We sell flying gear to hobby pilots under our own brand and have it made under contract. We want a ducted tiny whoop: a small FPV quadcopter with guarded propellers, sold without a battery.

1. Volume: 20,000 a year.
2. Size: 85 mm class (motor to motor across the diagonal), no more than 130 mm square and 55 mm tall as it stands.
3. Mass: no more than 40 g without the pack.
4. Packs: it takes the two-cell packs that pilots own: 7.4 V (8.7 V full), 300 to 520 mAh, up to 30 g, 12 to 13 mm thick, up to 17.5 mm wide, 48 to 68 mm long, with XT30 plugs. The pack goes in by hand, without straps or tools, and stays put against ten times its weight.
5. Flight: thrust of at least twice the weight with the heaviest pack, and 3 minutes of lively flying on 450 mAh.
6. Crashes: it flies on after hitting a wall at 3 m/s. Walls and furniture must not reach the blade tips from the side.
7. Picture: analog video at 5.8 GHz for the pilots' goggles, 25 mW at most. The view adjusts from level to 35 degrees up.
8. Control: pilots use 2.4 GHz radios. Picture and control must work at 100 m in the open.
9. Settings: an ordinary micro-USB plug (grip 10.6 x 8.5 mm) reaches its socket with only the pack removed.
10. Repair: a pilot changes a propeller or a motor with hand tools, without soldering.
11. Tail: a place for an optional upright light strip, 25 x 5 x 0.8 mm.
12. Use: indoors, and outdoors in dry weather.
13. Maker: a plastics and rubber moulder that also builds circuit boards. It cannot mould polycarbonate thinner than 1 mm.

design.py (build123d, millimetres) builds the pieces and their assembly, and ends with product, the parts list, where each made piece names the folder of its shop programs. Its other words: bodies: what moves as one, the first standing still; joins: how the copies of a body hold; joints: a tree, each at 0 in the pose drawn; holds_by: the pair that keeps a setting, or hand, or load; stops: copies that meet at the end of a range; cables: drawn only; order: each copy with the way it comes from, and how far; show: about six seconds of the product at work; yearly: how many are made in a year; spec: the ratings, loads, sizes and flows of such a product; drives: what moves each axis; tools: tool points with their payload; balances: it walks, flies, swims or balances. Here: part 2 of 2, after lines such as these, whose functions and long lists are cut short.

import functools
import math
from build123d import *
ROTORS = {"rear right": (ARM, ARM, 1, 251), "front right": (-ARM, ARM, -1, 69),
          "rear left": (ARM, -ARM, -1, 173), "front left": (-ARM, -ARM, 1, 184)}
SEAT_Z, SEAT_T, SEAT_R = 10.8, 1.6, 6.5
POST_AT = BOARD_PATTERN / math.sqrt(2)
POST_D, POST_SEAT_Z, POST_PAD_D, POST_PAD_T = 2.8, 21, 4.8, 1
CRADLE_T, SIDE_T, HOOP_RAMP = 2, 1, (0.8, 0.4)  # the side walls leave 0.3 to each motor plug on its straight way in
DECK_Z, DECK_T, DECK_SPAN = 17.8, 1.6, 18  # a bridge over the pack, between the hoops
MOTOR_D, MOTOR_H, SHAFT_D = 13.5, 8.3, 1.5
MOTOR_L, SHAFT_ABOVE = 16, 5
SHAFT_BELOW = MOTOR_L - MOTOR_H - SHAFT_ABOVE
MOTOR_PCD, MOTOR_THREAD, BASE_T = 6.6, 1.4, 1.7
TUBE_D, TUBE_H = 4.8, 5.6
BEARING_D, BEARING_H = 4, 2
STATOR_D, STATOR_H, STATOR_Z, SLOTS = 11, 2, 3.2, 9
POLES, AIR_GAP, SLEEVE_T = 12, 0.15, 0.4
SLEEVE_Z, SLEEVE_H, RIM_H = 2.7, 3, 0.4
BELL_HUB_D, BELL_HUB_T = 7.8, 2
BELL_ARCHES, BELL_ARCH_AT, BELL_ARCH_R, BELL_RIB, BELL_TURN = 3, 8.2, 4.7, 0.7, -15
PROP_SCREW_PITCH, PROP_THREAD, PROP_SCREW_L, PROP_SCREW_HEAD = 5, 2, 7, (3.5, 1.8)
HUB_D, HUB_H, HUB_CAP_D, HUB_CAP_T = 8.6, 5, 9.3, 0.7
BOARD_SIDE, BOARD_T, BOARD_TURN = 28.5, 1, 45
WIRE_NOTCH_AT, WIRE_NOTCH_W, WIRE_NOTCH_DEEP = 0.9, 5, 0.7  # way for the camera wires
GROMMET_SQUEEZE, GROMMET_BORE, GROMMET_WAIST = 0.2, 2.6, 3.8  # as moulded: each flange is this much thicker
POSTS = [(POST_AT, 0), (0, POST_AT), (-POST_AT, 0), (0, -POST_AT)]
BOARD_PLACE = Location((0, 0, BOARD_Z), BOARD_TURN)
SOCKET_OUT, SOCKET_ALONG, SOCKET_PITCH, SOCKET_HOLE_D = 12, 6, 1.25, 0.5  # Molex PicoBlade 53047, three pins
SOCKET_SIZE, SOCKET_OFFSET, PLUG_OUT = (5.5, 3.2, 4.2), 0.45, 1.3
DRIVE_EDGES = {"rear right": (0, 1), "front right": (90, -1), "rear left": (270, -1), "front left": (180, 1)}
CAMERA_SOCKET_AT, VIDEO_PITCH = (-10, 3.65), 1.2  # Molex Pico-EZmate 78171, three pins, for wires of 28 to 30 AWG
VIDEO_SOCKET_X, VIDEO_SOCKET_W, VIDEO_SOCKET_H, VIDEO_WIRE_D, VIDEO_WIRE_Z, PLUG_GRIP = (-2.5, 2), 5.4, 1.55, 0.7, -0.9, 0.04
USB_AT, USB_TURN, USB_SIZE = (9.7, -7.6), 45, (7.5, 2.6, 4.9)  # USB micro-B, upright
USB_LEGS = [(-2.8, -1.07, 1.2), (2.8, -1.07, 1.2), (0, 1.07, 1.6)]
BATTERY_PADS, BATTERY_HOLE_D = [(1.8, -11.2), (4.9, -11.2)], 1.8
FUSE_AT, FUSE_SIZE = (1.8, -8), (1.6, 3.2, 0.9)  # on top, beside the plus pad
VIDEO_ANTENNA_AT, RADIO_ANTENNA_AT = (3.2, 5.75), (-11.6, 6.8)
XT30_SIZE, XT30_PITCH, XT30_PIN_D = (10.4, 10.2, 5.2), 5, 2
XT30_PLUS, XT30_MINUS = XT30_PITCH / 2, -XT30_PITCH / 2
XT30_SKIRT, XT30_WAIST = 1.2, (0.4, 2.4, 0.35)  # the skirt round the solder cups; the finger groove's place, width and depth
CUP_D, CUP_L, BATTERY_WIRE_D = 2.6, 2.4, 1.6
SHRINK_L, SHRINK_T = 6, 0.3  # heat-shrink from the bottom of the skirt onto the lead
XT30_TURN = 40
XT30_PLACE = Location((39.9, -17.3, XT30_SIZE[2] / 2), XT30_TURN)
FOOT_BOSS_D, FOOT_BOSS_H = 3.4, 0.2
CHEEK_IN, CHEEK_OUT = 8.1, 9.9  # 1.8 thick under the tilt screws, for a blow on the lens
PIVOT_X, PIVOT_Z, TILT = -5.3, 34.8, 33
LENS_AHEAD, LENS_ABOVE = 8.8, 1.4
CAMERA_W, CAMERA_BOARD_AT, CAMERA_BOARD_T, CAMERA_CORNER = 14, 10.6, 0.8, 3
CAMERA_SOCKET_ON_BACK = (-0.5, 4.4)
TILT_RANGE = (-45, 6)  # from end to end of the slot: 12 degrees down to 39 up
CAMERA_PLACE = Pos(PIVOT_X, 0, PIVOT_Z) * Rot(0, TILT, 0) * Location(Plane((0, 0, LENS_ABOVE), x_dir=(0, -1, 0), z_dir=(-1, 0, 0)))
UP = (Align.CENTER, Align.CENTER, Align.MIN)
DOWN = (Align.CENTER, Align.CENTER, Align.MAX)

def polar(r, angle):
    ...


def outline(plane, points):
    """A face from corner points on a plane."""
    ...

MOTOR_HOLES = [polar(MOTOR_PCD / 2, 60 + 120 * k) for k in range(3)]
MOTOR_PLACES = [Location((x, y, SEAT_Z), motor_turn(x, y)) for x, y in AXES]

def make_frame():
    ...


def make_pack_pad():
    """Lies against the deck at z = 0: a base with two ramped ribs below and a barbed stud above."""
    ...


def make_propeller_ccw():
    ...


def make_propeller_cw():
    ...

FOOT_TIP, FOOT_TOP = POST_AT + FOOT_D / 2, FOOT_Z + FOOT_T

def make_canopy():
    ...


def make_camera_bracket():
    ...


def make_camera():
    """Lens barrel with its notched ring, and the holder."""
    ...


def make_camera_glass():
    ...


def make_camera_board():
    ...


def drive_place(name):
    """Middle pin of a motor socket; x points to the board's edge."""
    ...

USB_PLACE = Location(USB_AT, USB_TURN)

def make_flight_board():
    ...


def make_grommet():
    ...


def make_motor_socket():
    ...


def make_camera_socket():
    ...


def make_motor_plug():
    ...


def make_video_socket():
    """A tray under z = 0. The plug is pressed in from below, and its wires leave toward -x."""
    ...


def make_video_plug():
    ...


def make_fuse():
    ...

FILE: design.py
def make_usb_socket():
    wide, thick, high = USB_SIZE
    with BuildPart() as usb:
        with BuildSketch() as shell:
            Rectangle(wide, thick)
            chamfer(shell.vertices().group_by(Axis.Y)[-1], 0.8)
        extrude(amount=-high)
        with BuildSketch(Plane.XY.offset(-1.3)) as mouth:
            Rectangle(6.9, 1.85)  # micro-B mouth
            chamfer(mouth.vertices().group_by(Axis.Y)[-1], 0.7)
            with Locations((0, -0.3)):
                Rectangle(5, 0.6, mode=Mode.SUBTRACT)
        extrude(amount=-high, mode=Mode.SUBTRACT)
        for x, y, length in USB_LEGS:
            with Locations((x, y)):
                Box(length - 0.5, 0.3, BOARD_T, align=UP)
    return usb.part


def make_battery_plug():
    """Nylon shroud of the male XT30, along +x."""
    (long, wide, high), (groove_at, groove_w, groove_deep) = XT30_SIZE, XT30_WAIST

    def section(x, inset):
        with BuildSketch(Plane.YZ.offset(x)) as keyed:
            Rectangle(wide - 2 * inset, high - 2 * inset)
            fillet(keyed.vertices().group_by(Axis.X)[0], 2 - inset)
            fillet(keyed.vertices().group_by(Axis.X)[-1], 0.4)
        return keyed.sketch

    with BuildPart() as plug:
        extrude(section(-XT30_SKIRT, 0), amount=XT30_SKIRT + groove_at)
        extrude(section(groove_at, groove_deep), amount=groove_w)
        extrude(section(groove_at + groove_w, 0), amount=long - groove_at - groove_w)
        extrude(section(long - 5.6, 0.6), amount=long, mode=Mode.SUBTRACT)
        extrude(section(0, 0.6), amount=-XT30_SKIRT, mode=Mode.SUBTRACT)
        with GridLocations(0, XT30_PITCH, 1, 2):
            Cylinder(XT30_PIN_D / 2, 2 * long, rotation=(0, 90, 0), mode=Mode.SUBTRACT)
    return plug.part


def make_battery_pin():
    with BuildPart() as pin:
        with BuildSketch(Plane.YZ):
            Circle(XT30_PIN_D / 2)
        extrude(amount=XT30_SIZE[0] - 1)
        fillet(pin.edges().sort_by(Axis.X)[-1], 0.6)
        with BuildSketch(Plane.YZ):
            Circle(CUP_D / 2)
        extrude(amount=-CUP_L)
        with BuildSketch(Plane.YZ.offset(-CUP_L)):
            Circle(0.95)
        extrude(amount=1, mode=Mode.SUBTRACT)  # solder cup
    return pin.part


def make_lead_sleeve():
    """Heat-shrink, as shrunk over a solder cup and the end of its lead."""
    cup, wire = (CUP_D - PLUG_GRIP) / 2, BATTERY_WIRE_D / 2 + 0.05
    inside = [(0, cup), (-CUP_L, cup), (-CUP_L - 1.2, wire), (-SHRINK_L, wire)]
    with BuildPart() as sleeve:
        with BuildSketch():
            Polygon(*[(x, r + SHRINK_T) for x, r in inside], *inside[::-1], align=None)
        revolve(axis=Axis.X)
    return sleeve.part


# ---------------------------------------------------------------- motor 1102, bought whole

MAGNET_R = STATOR_D / 2 + AIR_GAP
SLEEVE_R = MOTOR_D / 2 - SLEEVE_T
YOKE_R, TOOTH_W, SHOE_T = 3, 0.9, 0.45
LEAD_AT, LEAD_Z = 6.2, 1.4
BEARING_Z = (0.4, TUBE_H - BEARING_H)


def make_motor_base():
    with BuildPart() as base:
        with BuildSketch() as foot:
            Circle(TUBE_D / 2 + 0.5)
            with PolarLocations(MOTOR_PCD / 4 + 0.4, 3, 60):
                SlotCenterToCenter(MOTOR_PCD / 2 + 0.8, 2.8)
        extrude(amount=BASE_T)
        Cylinder(TUBE_D / 2, TUBE_H, align=UP)
        Cylinder(BEARING_D / 2 - 0.4, TUBE_H, align=UP, mode=Mode.SUBTRACT)
        Cylinder(BEARING_D / 2, BEARING_Z[0] + BEARING_H, align=UP, mode=Mode.SUBTRACT)
        with Locations((0, 0, BEARING_Z[1])):
            Cylinder(BEARING_D / 2, BEARING_H, align=UP, mode=Mode.SUBTRACT)
        with Locations(*MOTOR_HOLES):
            Cylinder(MOTOR_THREAD / 2, BASE_T, align=UP, mode=Mode.SUBTRACT)
    return base.part


def make_motor_bearing():
    with BuildPart() as bearing:
        Cylinder(BEARING_D / 2, BEARING_H, align=UP)
        Cylinder(SHAFT_D / 2 + 0.02, BEARING_H, align=UP, mode=Mode.SUBTRACT)
        with BuildSketch(Plane.XY, Plane.XY.offset(BEARING_H)):
            Circle(BEARING_D / 2 - 0.35)
            Circle(SHAFT_D / 2 + 0.35, mode=Mode.SUBTRACT)
        extrude(amount=0.15, both=True, mode=Mode.SUBTRACT)  # shields
    return bearing.part


def make_motor_stator():
    with BuildPart() as stator:
        with BuildSketch(Plane.XY.offset(STATOR_Z)):
            Circle(STATOR_D / 2)
            Circle(STATOR_D / 2 - SHOE_T, mode=Mode.SUBTRACT)
            with PolarLocations(STATOR_D / 2, SLOTS, 180 / SLOTS):
                Rectangle(2, 0.8, mode=Mode.SUBTRACT)
            with PolarLocations(STATOR_D / 4 - 0.1, SLOTS):
                Rectangle(STATOR_D / 2 - 0.2, TOOTH_W)
            Circle(YOKE_R)
            Circle(TUBE_D / 2, mode=Mode.SUBTRACT)
        extrude(amount=STATOR_H)
    return stator.part


def make_motor_winding():
    """Nine coils, the wires that link them, and the tab where the three leads are soldered."""
    build = 0.6
    with BuildPart() as coil:
        with BuildSketch(Plane.YZ.offset(YOKE_R + 0.1)):
            with Locations((0, STATOR_Z + STATOR_H / 2)):
                RectangleRounded(TOOTH_W + 2 * build, STATOR_H + 2 * build, 0.8)
                Rectangle(TOOTH_W, STATOR_H, mode=Mode.SUBTRACT)
        extrude(amount=STATOR_D / 2 - SHOE_T - YOKE_R - 0.25)
    with BuildPart() as winding:
        with PolarLocations(0, SLOTS):
            add(coil.part)
        with BuildSketch(Plane.XY.offset(STATOR_Z - build - 0.2)):
            Circle(YOKE_R + 0.9)
            Circle(YOKE_R + 0.4, mode=Mode.SUBTRACT)
        extrude(amount=0.45)
        tab = [(YOKE_R + 0.3, STATOR_Z - build - 0.1), (YOKE_R + 0.3, LEAD_Z - 0.6), (LEAD_AT, LEAD_Z - 0.6), (LEAD_AT, LEAD_Z + 0.6), (YOKE_R + 1.2, LEAD_Z + 0.6), (YOKE_R + 1.2, STATOR_Z - build - 0.1)]
        extrude(outline(Plane.XZ, tab), amount=1.5, both=True)
    return winding.part


def make_motor_bell():
    """Aluminium top: a hub with the propeller's two threads, three arches and a rim. Each arch has a sunk web with a vent."""
    rim = SLEEVE_Z + SLEEVE_H
    with BuildPart() as shoulder:
        with BuildSketch(Plane.XZ):
            Polygon((BELL_HUB_D / 2 - 0.2, MOTOR_H - 1.3), (MOTOR_D / 2 - 0.7, rim + 0.1), (MOTOR_D / 2 - 0.2, rim + RIM_H), (BELL_HUB_D / 2 - 0.2, MOTOR_H - 0.4), align=None)
        revolve(axis=Axis.Z)
    with BuildPart() as recesses:
        with PolarLocations(BELL_ARCH_AT, BELL_ARCHES, BELL_TURN):
            Cylinder(BELL_ARCH_R - BELL_RIB, MOTOR_H, align=UP)
        add(shoulder.part.translate((0, 0, 0.35)), mode=Mode.INTERSECT)
    with BuildPart() as bell:
        with PolarLocations(BELL_ARCH_AT, BELL_ARCHES, BELL_TURN):
            Cylinder(BELL_ARCH_R, MOTOR_H, align=UP)
        add(shoulder.part, mode=Mode.INTERSECT)
        add(recesses.part, mode=Mode.SUBTRACT)
        with BuildSketch():
            with PolarLocations(MOTOR_D / 2 - 2 * BELL_RIB, BELL_ARCHES, BELL_TURN):
                Ellipse(BELL_RIB - 0.1, 2 * BELL_RIB)
        extrude(amount=MOTOR_H, mode=Mode.SUBTRACT)
        with BuildSketch(Plane.XY.offset(rim)):
            Circle(MOTOR_D / 2)
            Circle(MOTOR_D / 2 - 0.6, mode=Mode.SUBTRACT)
        extrude(amount=RIM_H)
        with Locations((0, 0, MOTOR_H)):
            Cylinder(BELL_HUB_D / 2, BELL_HUB_T, align=DOWN)
            Cylinder(SHAFT_D / 2 + 0.35, MOTOR_H - TUBE_H - 0.05, align=DOWN)  # bears on the upper bearing
            Cylinder(SHAFT_D / 2, MOTOR_H, align=DOWN, mode=Mode.SUBTRACT)
            with GridLocations(PROP_SCREW_PITCH, 0, 2, 1):
                Cylinder(PROP_THREAD / 2, BELL_HUB_T, align=DOWN, mode=Mode.SUBTRACT)
    return bell.part


def make_motor_sleeve():
    with BuildPart() as sleeve:
        with BuildSketch(Plane.XY.offset(SLEEVE_Z)):
            Circle(MOTOR_D / 2)
            Circle(SLEEVE_R, mode=Mode.SUBTRACT)
        extrude(amount=SLEEVE_H)
    return sleeve.part


def make_motor_magnets():
    with BuildPart() as magnets:
        with BuildSketch(Plane.XY.offset(STATOR_Z - 0.3)):
            Circle(SLEEVE_R)
            Circle(MAGNET_R, mode=Mode.SUBTRACT)
            with PolarLocations(MAGNET_R, POLES):
                Rectangle(1.1, 0.5, mode=Mode.SUBTRACT)
        extrude(amount=STATOR_H + 0.6)
    return magnets.part


CLIP_Z, CLIP_T, CLIP_GROOVE_D = -0.1, 0.25, 1.2


def make_motor_shaft():
    with BuildPart() as shaft:
        with Locations((0, 0, -SHAFT_BELOW)):
            Cylinder(SHAFT_D / 2, SHAFT_BELOW + MOTOR_H + SHAFT_ABOVE, align=UP)
        chamfer(shaft.edges().filter_by(GeomType.CIRCLE), 0.2)
        with BuildSketch(Plane.XY.offset(CLIP_Z)):
            Circle(SHAFT_D)
            Circle(CLIP_GROOVE_D / 2, mode=Mode.SUBTRACT)
        extrude(amount=CLIP_T, mode=Mode.SUBTRACT)
    return shaft.part


def make_motor_clip():
    with BuildPart() as clip:
        with BuildSketch(Plane.XY.offset(CLIP_Z)):
            Circle(1.35)
            Circle(CLIP_GROOVE_D / 2, mode=Mode.SUBTRACT)
            Rectangle(2, 0.9, align=(Align.MIN, Align.CENTER), mode=Mode.SUBTRACT)
        extrude(amount=CLIP_T)
    return clip.part


def make_motor_washer():
    with BuildPart() as washer:
        with BuildSketch(Plane.XY.offset(CLIP_Z + CLIP_T)):
            Circle(1.15)
            Circle(SHAFT_D / 2, mode=Mode.SUBTRACT)
        extrude(amount=0.2)
    return washer.part


# ---------------------------------------------------------------- screws

def make_propeller_screw():
    head_d, head_h = PROP_SCREW_HEAD
    with BuildPart() as screw:
        Cylinder(head_d / 2, head_h, align=UP)
        chamfer(screw.edges().sort_by(Axis.Z)[-1], 0.2)
        Cylinder(PROP_THREAD / 2, PROP_SCREW_L, align=DOWN)
        chamfer(screw.edges().sort_by(Axis.Z)[0], 0.24)
        with BuildSketch(Plane.XY.offset(head_h)):
            RegularPolygon(0.75, 6, major_radius=False)
        extrude(amount=-1.1, mode=Mode.SUBTRACT)
        with Locations((0, 0, head_h)):
            Cone(0.7, 1.05, 0.25, align=DOWN, mode=Mode.SUBTRACT)
    return screw.part


def pan_screw(length, head_d, head_h, tip):
    with BuildPart() as screw:
        Cylinder(head_d / 2, head_h, align=UP)
        fillet(screw.edges().sort_by(Axis.Z)[-1], head_h / 2)
        Cylinder(MOTOR_THREAD / 2, length, align=DOWN)
        chamfer(screw.edges().sort_by(Axis.Z)[0], tip)
        with BuildSketch(Plane.XY.offset(head_h)):
            Rectangle(0.6 * head_d, 0.35)
            Rectangle(0.35, 0.6 * head_d)
        extrude(amount=-0.6 * head_h, mode=Mode.SUBTRACT)
    return screw.part


def make_tapping_screw():  # 1.4 x 4
    return pan_screw(4, 2.7, 1.15, 0.45)


def make_motor_screw():  # M1.4 x 3
    return pan_screw(3, 2.6, 0.8, 0.15)


# ---------------------------------------------------------------- cables

BOARD_VIDEO_PLACE = BOARD_PLACE * Pos(CAMERA_SOCKET_AT)
CAMERA_VIDEO_PLACE = CAMERA_PLACE * Location((*CAMERA_SOCKET_ON_BACK, LENS_AHEAD - CAMERA_BOARD_AT - CAMERA_BOARD_T), -90)


def spot(place, *point):
    return (place * Pos(*point)).position


def cable(d, finish, points, start=None, end=None, moving=0):
    """A cable through points; the first few may ride on the camera."""
    points = [Vector(p) for p in points]
    ways = [(b - p).normalized() + (p - a).normalized() for a, p, b in zip(points, points[1:], points[2:])]
    ways = [Vector(start) if start else points[1] - points[0], *ways, Vector(end) if end else points[-1] - points[-2]]
    return {"d": d, "finish": finish, "through": [["camera" if k < moving else "frame", [round(v, 2) for v in p], [round(v, 3) for v in way.normalized()]]
                                                  for k, (p, way) in enumerate(zip(points, ways))]}


LEAD_D, LEAD_BEND = 0.9, 3.3
# rotor: colour of its leads, turns of their twist, how far their slack bows sideways and sags
MOTOR_LEADS = {"rear right": ("black rubber", 1, 0, 0), "front right": ("#d02030 rubber", 0, -4.4, 2.4),
               "rear left": ("#d02030 rubber", 1, -3.2, 0), "front left": ("black rubber", 1, -1.2, 0.6)}


def motor_leads(name, motor):
    """Three twisted wires from the motor's tab, under the ring and up into the plug."""
    finish, turns, bow, sag = MOTOR_LEADS[name]
    aside, plug = -DRIVE_EDGES[name][1] * SOCKET_ALONG, BOARD_PLACE * drive_place(name)
    inward = spot(motor, 1, 0, 0) - motor.position
    leads = []
    for k in (-1, 0, 1):
        points = [spot(motor, LEAD_AT, k, LEAD_Z)]
        for step in range(7):
            t = step / 6
            x, y = polar(0.56, 90 - 120 * k + 360 * turns * t)
            slack = math.sin(0.6 * math.pi * t) ** 2
            points.append(spot(motor, 9.5 + 15 * t, aside * (0.08 + 0.84 * t) + bow * slack + x, LEAD_Z + 0.2 + 1.1 * t - sag * slack + y))
        end = spot(plug, 0, -k * SOCKET_PITCH, -SOCKET_SIZE[2] - PLUG_OUT)
        toward = Vector((end - points[-1]).X, (end - points[-1]).Y).normalized()
        points += [end - (toward + Vector(0, 0, 1)) * LEAD_BEND, end]
        leads.append(cable(LEAD_D, finish, points, start=inward, end=(0, 0, 1)))
        leads[-1]["through"][-2][2] = [round(v, 3) for v in toward]
    return leads


def camera_lead(k, finish):
    """One wire from the plug on the camera's back, in a slack loop over the board, and round its edge to the socket underneath."""
    start = spot(CAMERA_VIDEO_PLACE, 0, -k * SOCKET_PITCH, -SOCKET_SIZE[2] - PLUG_OUT)
    side = WIRE_NOTCH_AT + k * 0.85
    edge = -BOARD_SIDE / 2 + WIRE_NOTCH_DEEP - 0.55
    points = [start, (6.2 - 0.3 * k, -0.8 + 0.9 * k, 31), (3.4, -3.2 + 0.8 * k, 27.8), (-2.2 - 0.2 * k, -5 + 0.8 * k, 27.1), spot(BOARD_PLACE, -11, side - 0.7, 4.2),
              spot(BOARD_PLACE, edge, side - 0.6, 1.4), spot(BOARD_PLACE, edge - 0.1 - 0.25 * k, side + 0.9, -1.5 + 0.4 * k), spot(BOARD_VIDEO_PLACE, VIDEO_SOCKET_X[0], k * VIDEO_PITCH, VIDEO_WIRE_Z)]
    lead = cable(VIDEO_WIRE_D, finish, points, start=start - spot(CAMERA_VIDEO_PLACE, 0, -k * SOCKET_PITCH, 0), end=(*polar(1, BOARD_TURN), 0), moving=1)
    lead["through"][-3][2] = [0, 0, -1]
    return lead


def battery_lead(pad, pole, finish, between):
    """From a pad of the board, through its sleeve, into the cup of that pole."""
    along = spot(XT30_PLACE, 1, 0, 0) - XT30_PLACE.position
    points = [spot(BOARD_PLACE, *pad, 0), *between, spot(XT30_PLACE, -SHRINK_L, pole, 0), spot(XT30_PLACE, -CUP_L, pole, 0)]
    lead = cable(BATTERY_WIRE_D, finish, points, start=(0, 0, -1), end=along)
    lead["through"][-2][2] = lead["through"][-1][2]
    return lead


ROTOR_PLACES = [Location((x, y, SEAT_Z), angle) for x, y, _, angle in ROTORS.values()]
PROP_PLACES = {hand: [place * Pos(0, 0, MOTOR_H) for place, rotor in zip(ROTOR_PLACES, ROTORS.values()) if rotor[2] == hand] for hand in (1, -1)}
SOCKET_PLACES = [BOARD_PLACE * drive_place(name) for name in ROTORS]

if __name__ == "__main__":
    base, bearing, stator, winding = make_motor_base(), make_motor_bearing(), make_motor_stator(), make_motor_winding()
    bell, sleeve, magnets, shaft, clip, washer = make_motor_bell(), make_motor_sleeve(), make_motor_magnets(), make_motor_shaft(), make_motor_clip(), make_motor_washer()
    ccw, cw, grommet, socket, plug = make_propeller_ccw(), make_propeller_cw(), make_grommet(), make_motor_socket(), make_motor_plug()
    propeller_screw, motor_screw, tapping_screw = make_propeller_screw(), make_motor_screw(), make_tapping_screw()
    battery_pin, lead_sleeve = make_battery_pin(), make_lead_sleeve()
    assembly = Compound(children=[
        Location((0, 0, 0)) * make_frame(),  # Frame-1
        Location((0, 0, DECK_Z)) * make_pack_pad(),  # Pack pad-1
        *[place * base for place in MOTOR_PLACES],  # Motor base
        *[place * Pos(0, 0, z) * bearing for place in MOTOR_PLACES for z in BEARING_Z],  # Motor bearing
        *[place * stator for place in MOTOR_PLACES],  # Motor stator
        *[place * winding for place in MOTOR_PLACES],  # Motor winding
        *[place * bell for place in ROTOR_PLACES],  # Motor bell
        *[place * sleeve for place in ROTOR_PLACES],  # Motor sleeve
        *[place * magnets for place in ROTOR_PLACES],  # Motor magnets
        *[place * shaft for place in ROTOR_PLACES],  # Motor shaft
        *[place * washer for place in ROTOR_PLACES],  # Motor washer
        *[place * clip for place in ROTOR_PLACES],  # Motor clip
        *[place * Location((x, y, -SEAT_T), (180, 0, 0)) * motor_screw for place in MOTOR_PLACES for x, y in MOTOR_HOLES],  # Motor screw
        *[place * ccw for place in PROP_PLACES[1]],  # Propeller CCW
        *[place * cw for place in PROP_PLACES[-1]],  # Propeller CW
        *[place * Pos(side * PROP_SCREW_PITCH / 2, 0, MOTOR_H + HUB_H) * propeller_screw for place in ROTOR_PLACES for side in (1, -1)],  # Propeller screw
        BOARD_PLACE * make_flight_board(),  # Flight board-1
        *[Pos(x, y, POST_SEAT_Z - GROMMET_SQUEEZE) * grommet for x, y in POSTS],  # Grommet
        *[place * socket for place in SOCKET_PLACES],  # Motor socket
        *[place * plug for place in SOCKET_PLACES],  # Motor plug
        BOARD_PLACE * USB_PLACE * make_usb_socket(),  # USB socket-1
        BOARD_PLACE * Pos(*FUSE_AT, BOARD_T) * make_fuse(),  # Fuse-1
        BOARD_VIDEO_PLACE * make_video_socket(),  # Video socket-1
        BOARD_VIDEO_PLACE * make_video_plug(),  # Video plug-1
        Location((0, 0, 0)) * make_canopy(),  # Canopy-1
        *[Pos(x, y, FOOT_TOP + FOOT_BOSS_H) * tapping_screw for x, y in POSTS],  # Canopy screw
        CAMERA_PLACE * make_camera_bracket(),  # Camera bracket-1
        CAMERA_PLACE * make_camera(),  # Camera-1
        CAMERA_PLACE * make_camera_glass(),  # Camera lens-1
        CAMERA_PLACE * make_camera_board(),  # Camera board-1
        CAMERA_VIDEO_PLACE * make_camera_socket(),  # Camera socket-1
        CAMERA_VIDEO_PLACE * plug,  # Camera plug-1
        *[Location((PIVOT_X, side * CHEEK_OUT, PIVOT_Z), (-90 * side, 0, 0)) * tapping_screw for side in (1, -1)],  # Tilt screw
        XT30_PLACE * make_battery_plug(),  # Battery plug-1
        *[XT30_PLACE * Pos(0, pole) * battery_pin for pole in (XT30_PLUS, XT30_MINUS)],  # Battery pin
        XT30_PLACE * Pos(0, XT30_PLUS) * lead_sleeve,  # Plus sleeve-1
        XT30_PLACE * Pos(0, XT30_MINUS) * lead_sleeve,  # Minus sleeve-1
    ])


def copies(piece, count, first=1):
    return [f"{piece}-{k}" for k in range(first, first + count)]


def motor_copies(k, turning):
    if turning:
        return [f"Motor {part}-{k}" for part in ("bell", "sleeve", "magnets", "shaft", "washer", "clip")]
    return [f"Motor {part}-{k}" for part in ("base", "stator", "winding")] + copies("Motor bearing", 2, 2 * k - 1)


MOTOR = "brushless outrunner motor 1102, 10000 KV, 9 slots 12 poles, shaft 1.5, 7.4 V 5 A"
CAMERA = "FPV camera Caddx Ant Lite, 14 x 14, 1200 TVL, 5 V 0.5 W"
PROPELLER = "propeller Gemfan 2023, three blades, 52 x 58 pitch, bore 1.5, two M2 at 5"
XT30 = "battery plug XT30U male, 15 A, 30 A peak"
PICOBLADE = "plug Molex PicoBlade 51021-0300, 3 pins at 1.25"
HEAT_SHRINK = "heat-shrink tube 3.2 to 1.6, 6 long"
PROPELLERS = dict(zip(ROTORS, ("Propeller CCW-1", "Propeller CW-1", "Propeller CW-2", "Propeller CCW-2")))
NUMBERS = {name: k for k, name in enumerate(ROTORS, 1)}
CAMERA_COPIES = ["Camera-1", "Camera lens-1", "Camera board-1", "Camera socket-1"]
LENS_WAY = [-math.cos(math.radians(TILT)), 0, math.sin(math.radians(TILT))]
spin = lambda turns: {name: 360 * turns * rotor[2] for name, rotor in ROTORS.items()}

product = {
    "name": "85 mm whoop FPV quadcopter drone",
    "yearly": 20000,
    "pieces": {
        "Frame": {"folder": "frame", "material": "PP", "finish": "#2b2c30 plastic"},
        "Canopy": {"folder": "canopy", "material": "PP", "finish": "#3d3d42 plastic"},
        "Camera bracket": {"folder": "camera_bracket", "material": "ABS", "finish": "#2b2c30 plastic"},
        "Grommet": {"folder": "grommet", "material": "silicone", "finish": "black rubber"},
        "Pack pad": {"folder": "pack_pad", "material": "silicone", "finish": "black rubber"},
        "Flight board": {"folder": "flight_board", "material": "FR4", "finish": "#1c1c1e plastic"},
        "Motor base": {"bought": MOTOR, "material": "aluminium 7075", "finish": "#c01830 anodised", "grams": 0.24,
                       "threads": [{"male": False, "d": MOTOR_THREAD, "pitch": 0.3, "from": [x, y, 0], "to": [x, y, BASE_T]} for x, y in MOTOR_HOLES]},
        "Motor bearing": {"bought": MOTOR, "material": "bearing steel", "finish": "steel", "grams": 0.12},
        "Motor stator": {"bought": MOTOR, "material": "silicon steel", "finish": "steel", "grams": 0.6},
        "Motor winding": {"bought": MOTOR, "material": "copper", "finish": "copper", "grams": 0.48},
        "Motor bell": {"bought": MOTOR, "material": "aluminium 7075", "finish": "#c01830 anodised", "grams": 0.25,
                       "threads": [{"male": False, "d": PROP_THREAD, "pitch": 0.4, "from": [x, 0, MOTOR_H], "to": [x, 0, MOTOR_H - BELL_HUB_T]} for x in (PROP_SCREW_PITCH / 2, -PROP_SCREW_PITCH / 2)]},
        "Motor sleeve": {"bought": MOTOR, "material": "steel", "finish": "black paint", "grams": 0.37},
        "Motor magnets": {"bought": MOTOR, "material": "neodymium", "finish": "nickel", "grams": 0.41},
        "Motor shaft": {"bought": MOTOR, "material": "stainless steel 420", "finish": "steel", "grams": 0.19},
        "Motor washer": {"bought": MOTOR, "material": "brass", "finish": "brass", "grams": 0.004},
        "Motor clip": {"bought": MOTOR, "material": "spring steel", "finish": "blackened steel", "grams": 0.008},
        "Propeller CCW": {"bought": f"{PROPELLER}, anticlockwise", "material": "PC", "finish": "#666562 frosted clear", "grams": 0.88},
        "Propeller CW": {"bought": f"{PROPELLER}, clockwise", "material": "PC", "finish": "#666562 frosted clear", "grams": 0.88},
        "Motor screw": {"bought": "pan head screw M1.4 x 3, cross recess, with locking patch", "material": "steel", "finish": "blackened steel", "grams": 0.06,
                        "threads": [{"male": True, "d": MOTOR_THREAD, "pitch": 0.3, "from": [0, 0, 0], "to": [0, 0, -3]}]},
        "Propeller screw": {"bought": "socket cap screw M2 x 7 for propellers, with locking patch", "material": "steel", "finish": "#77756f steel", "grams": 0.28,
                            "threads": [{"male": True, "d": PROP_THREAD, "pitch": 0.4, "from": [0, 0, 0], "to": [0, 0, -PROP_SCREW_L]}]},
        "Canopy screw": {"bought": "TAPPING 1.4x4", "finish": "nickel"},
        "Tilt screw": {"bought": "TAPPING 1.4x4", "finish": "nickel"},
        "Motor socket": {"bought": "header Molex PicoBlade 53047-0310, 3 pins at 1.25", "material": "nylon", "finish": "#e8e0cc plastic", "grams": 0.08},
        "Motor plug": {"bought": PICOBLADE, "material": "nylon", "finish": "white plastic", "grams": 0.06},
        "USB socket": {"bought": "USB micro-B socket, upright, Molex 105133-0001", "material": "stainless steel", "finish": "steel", "grams": 0.25},
        "Fuse": {"bought": "chip fuse 20 A, 32 V, 3.2 x 1.6", "material": "FR4", "finish": "white plastic", "grams": 0.01},
        "Video socket": {"bought": "header Molex Pico-EZmate 78171-0003, 3 pins at 1.2", "material": "nylon", "finish": "#e8e0cc plastic", "grams": 0.05},
        "Video plug": {"bought": "plug Molex Pico-EZmate 78172-0003, 3 pins at 1.2", "material": "nylon", "finish": "black plastic", "grams": 0.04},
        "Camera plug": {"bought": PICOBLADE, "material": "nylon", "finish": "white plastic", "grams": 0.06},
        "Camera": {"bought": CAMERA, "material": "ABS", "finish": "black plastic", "grams": 0.9},
        "Camera lens": {"bought": CAMERA, "material": "glass", "finish": "#30343f glass", "grams": 0.05},
        "Camera board": {"bought": CAMERA, "material": "FR4", "finish": "black paint", "grams": 0.52},
        "Camera socket": {"bought": CAMERA, "material": "nylon", "finish": "#e8e0cc plastic", "grams": 0.03},
        "Battery plug": {"bought": XT30, "material": "nylon", "finish": "#f2b412 plastic", "grams": 0.4},
        "Battery pin": {"bought": XT30, "material": "brass", "finish": "gold", "grams": 0.27},
        "Plus sleeve": {"bought": HEAT_SHRINK, "material": "polyolefin", "finish": "#d02030 rubber", "grams": 0.02},
        "Minus sleeve": {"bought": HEAT_SHRINK, "material": "polyolefin", "finish": "black rubber", "grams": 0.02},
    },
    "bodies": {
        "frame": ["Frame-1"],
        **{name: [*motor_copies(k, True), PROPELLERS[name], *copies("Propeller screw", 2, 2 * k - 1)] for name, k in NUMBERS.items()},
        "camera": ["Camera bracket-1", *CAMERA_COPIES, "Camera plug-1", *copies("Tilt screw", 2)],
    },
    "joins": [
        ["Camera-1", "Camera bracket-1", "glue"],  # toughened cyanoacrylate, ABS on ABS
        ["Pack pad-1", "Frame-1", "snap"],
        ["Plus sleeve-1", "Battery pin-1", "press"], ["Minus sleeve-1", "Battery pin-2", "press"],  # shrunk on
        # The plugs go in and out by hand and are kept by their housings' friction locks and sprung contacts
        ["Video plug-1", "Video socket-1", "press"], ["Camera plug-1", "Camera socket-1", "press"],
        *[[f"Motor plug-{k}", f"Motor socket-{k}", "press"] for k in NUMBERS.values()],
        *[[part, "Flight board-1", "solder"] for part in (*copies("Motor socket", 4), "USB socket-1", "Video socket-1", "Fuse-1")],
    ],
    "joints": [
        *[{"name": name, "type": "hinge", "on": "frame", "moves": name, "at": [x, y, SEAT_Z + STATOR_Z], "axis": [0, 0, 1]} for name, (x, y, _, _) in ROTORS.items()],
        {"name": "camera tilt", "type": "hinge", "on": "frame", "moves": "camera", "at": [PIVOT_X, 0, PIVOT_Z], "axis": [0, 1, 0], "range": list(TILT_RANGE),
         "holds_by": ["Camera bracket-1", "Canopy-1"]},
    ],
    "stops": [{"joint": "camera tilt", "at": end, "between": ["Camera-1", "Canopy-1"]} for end in TILT_RANGE],
    # 0.95 mN m an ampere at 5 A and 6 A; 45,000 rpm with the propeller on
    "drives": [{"joint": name, "by": [f"Motor stator-{k}", f"Motor magnets-{k}"], "rated": 0.0048, "peak": 0.0057, "speed": 270000, "brake": False} for name, k in NUMBERS.items()],
    "tools": [{"on": "Frame-1", "at": [0, 0, CRADLE_T], "payload_kg": 0.03}],
    "balances": True,  # it flies
    # Rails, all on the flight board:
    #   VBAT, 7.4 V (8.7 V full), 15 A, and up to 24 A for 3 s: pack, XT30 plug (red lead on its square side, black on its rounded side), J1, fuse F1, current shunt R1; feeds the four bridges
    #   +5V, 1 A: step-down converter U2 from VBAT through D4, or USB through D3; feeds the camera and both regulators. D4 keeps USB off the bridges
    #   +3V3, 0.5 A: U3; feeds flight controller, gyro, receiver and the four drive controllers
    #   +3V3_VTX, 0.5 A: U4; feeds text overlay, video transmitter and its output stage, set to 16 mW
    # Motors 1 to 4: a controller and six MOSFETs each (5 A, 6 A peak), sockets J11 to J14, three wires each; the rotor's place is read from the idle phase
    # Camera: socket J2, red, black and yellow wires. Gyro and accelerometer: U5, on the board. Antennas: pads J4 (video) and J5 (radio)
    # There is no brake and no stop button: the radio's arming switch and its failsafe stop the drives, and the XT30 plug isolates them
    # F1, 20 A, opens on a short. The plug is keyed, D1 clamps spikes, and the flight controller reads the pack's voltage and warns before it is empty
    # It also reads the current at R1 and drops the drives to 15 A in all after 3 s, which the XT30 plug carries lastingly
    # The motor plugs are the ones usual on whoops; at full throttle they carry up to 5 A, well over their catalogue's 1 A a pin, so plugs rated for 5 A a pin must still replace them before release
    "cables": [
        *[lead for name, place in zip(ROTORS, MOTOR_PLACES) for lead in motor_leads(name, place)],
        camera_lead(1, "#e0c020 rubber"), camera_lead(0, "#d02030 rubber"), camera_lead(-1, "black rubber"),
        battery_lead(BATTERY_PADS[0], XT30_PLUS, "#d02030 rubber", [(10.3, -6.7, 18), (14.4, -7.7, 16), (17.9, -11.6, 15.5), (20.6, -16.2, 11.4), (24.4, -20.6, 6.8), (29.4, -21.6, 4.2)]),
        battery_lead(BATTERY_PADS[1], XT30_MINUS, "black rubber", [(12.6, -4.7, 18.1), (16.6, -6.2, 16), (20, -10.4, 15.6), (22.7, -14.6, 11.4), (25.4, -17.6, 5.4), (27.8, -22, 2.1), (32.4, -25, 2.4)]),
        cable(1.5, "black rubber", [spot(BOARD_PLACE, *VIDEO_ANTENNA_AT, BOARD_T), (0.4, 7.6, 27.4), (2.5, 9.9, 30.6), (4.5, 13.4, 36.1), (6.5, 15.8, 41.8), (8.2, 17.2, 47.1)], start=(0, 0, 1)),
        cable(0.5, "copper", [spot(BOARD_PLACE, *RADIO_ANTENNA_AT, BOARD_T), (-11.2, -4.2, 25.3), (-7.5, -6.2, 26.1), (-2.2, -8.6, 27), (-0.7, -10.6, 31), (-1.4, -19.4, 43.8)], start=(0, 0, 1)),
    ],
    "order": [
        {"put": ["Frame-1"]},
        {"put": ["Pack pad-1"], "from": [0, 0, -1], "travel": 22},
        *[{"put": motor_copies(k, False) + motor_copies(k, True), "from": [0, 0, 1], "travel": 20} for k in NUMBERS.values()],
        {"put": copies("Motor screw", 12), "from": [0, 0, -1], "travel": 12},
        {"group": "camera", "steps": [
            {"put": CAMERA_COPIES},
            {"put": ["Camera bracket-1"], "from": LENS_WAY, "travel": 12},
            {"put": ["Camera plug-1"], "from": [-v for v in LENS_WAY], "travel": 10}]},
        {"group": "canopy", "steps": [
            {"put": ["Canopy-1"]},
            {"put": ["@camera"], "path": [[2.4, 0, -1.8], [0, 0, -24]]},
            {"put": ["Tilt screw-1"], "from": [0, 1, 0], "travel": 12},
            {"put": ["Tilt screw-2"], "from": [0, -1, 0], "travel": 12}]},
        {"group": "board", "steps": [
            {"put": ["Flight board-1"]},
            {"put": ["Fuse-1"], "from": [0, 0, 1], "travel": 6},
            {"put": [*copies("Motor socket", 4), "USB socket-1", "Video socket-1"], "from": [0, 0, -1], "travel": 6},
            *[{"put": [f"Grommet-{k}"], "from": [x / POST_AT, y / POST_AT, 0], "travel": 8} for k, (x, y) in enumerate(POSTS, 1)],
            {"put": ["Video plug-1"], "from": [0, 0, -1], "travel": 6}]},
        {"put": ["@board"], "from": [0, 0, 1], "travel": 15},
        {"put": ["@canopy"], "from": [0, 0, 1], "travel": 15},
        {"put": copies("Canopy screw", 4), "from": [0, 0, 1], "travel": 25},
        {"put": copies("Motor plug", 4), "from": [0, 0, -1], "travel": 22},
        {"put": list(PROPELLERS.values()), "from": [0, 0, 1], "travel": 12},
        {"put": copies("Propeller screw", 8), "from": [0, 0, 1], "travel": 12},
        {"put": ["Battery plug-1", *copies("Battery pin", 2)], "from": [1, 0, 0], "travel": 30},
        {"put": ["Plus sleeve-1", "Minus sleeve-1"], "from": [*polar(-1, XT30_TURN), 0], "travel": 5},
    ],
    "show": [
        {"move": {"camera tilt": -TILT}, "seconds": 0.8},
        {"move": {"camera tilt": 0}, "seconds": 0.8},
        {"move": spin(2), "seconds": 1.4},
        {"move": spin(12), "seconds": 3, "steady": True},
    ],
    "spec": {"size": [115, 115, 46], "grams": 36, "volts": 7.4, "watts": 45, "use": "outdoor"},
}
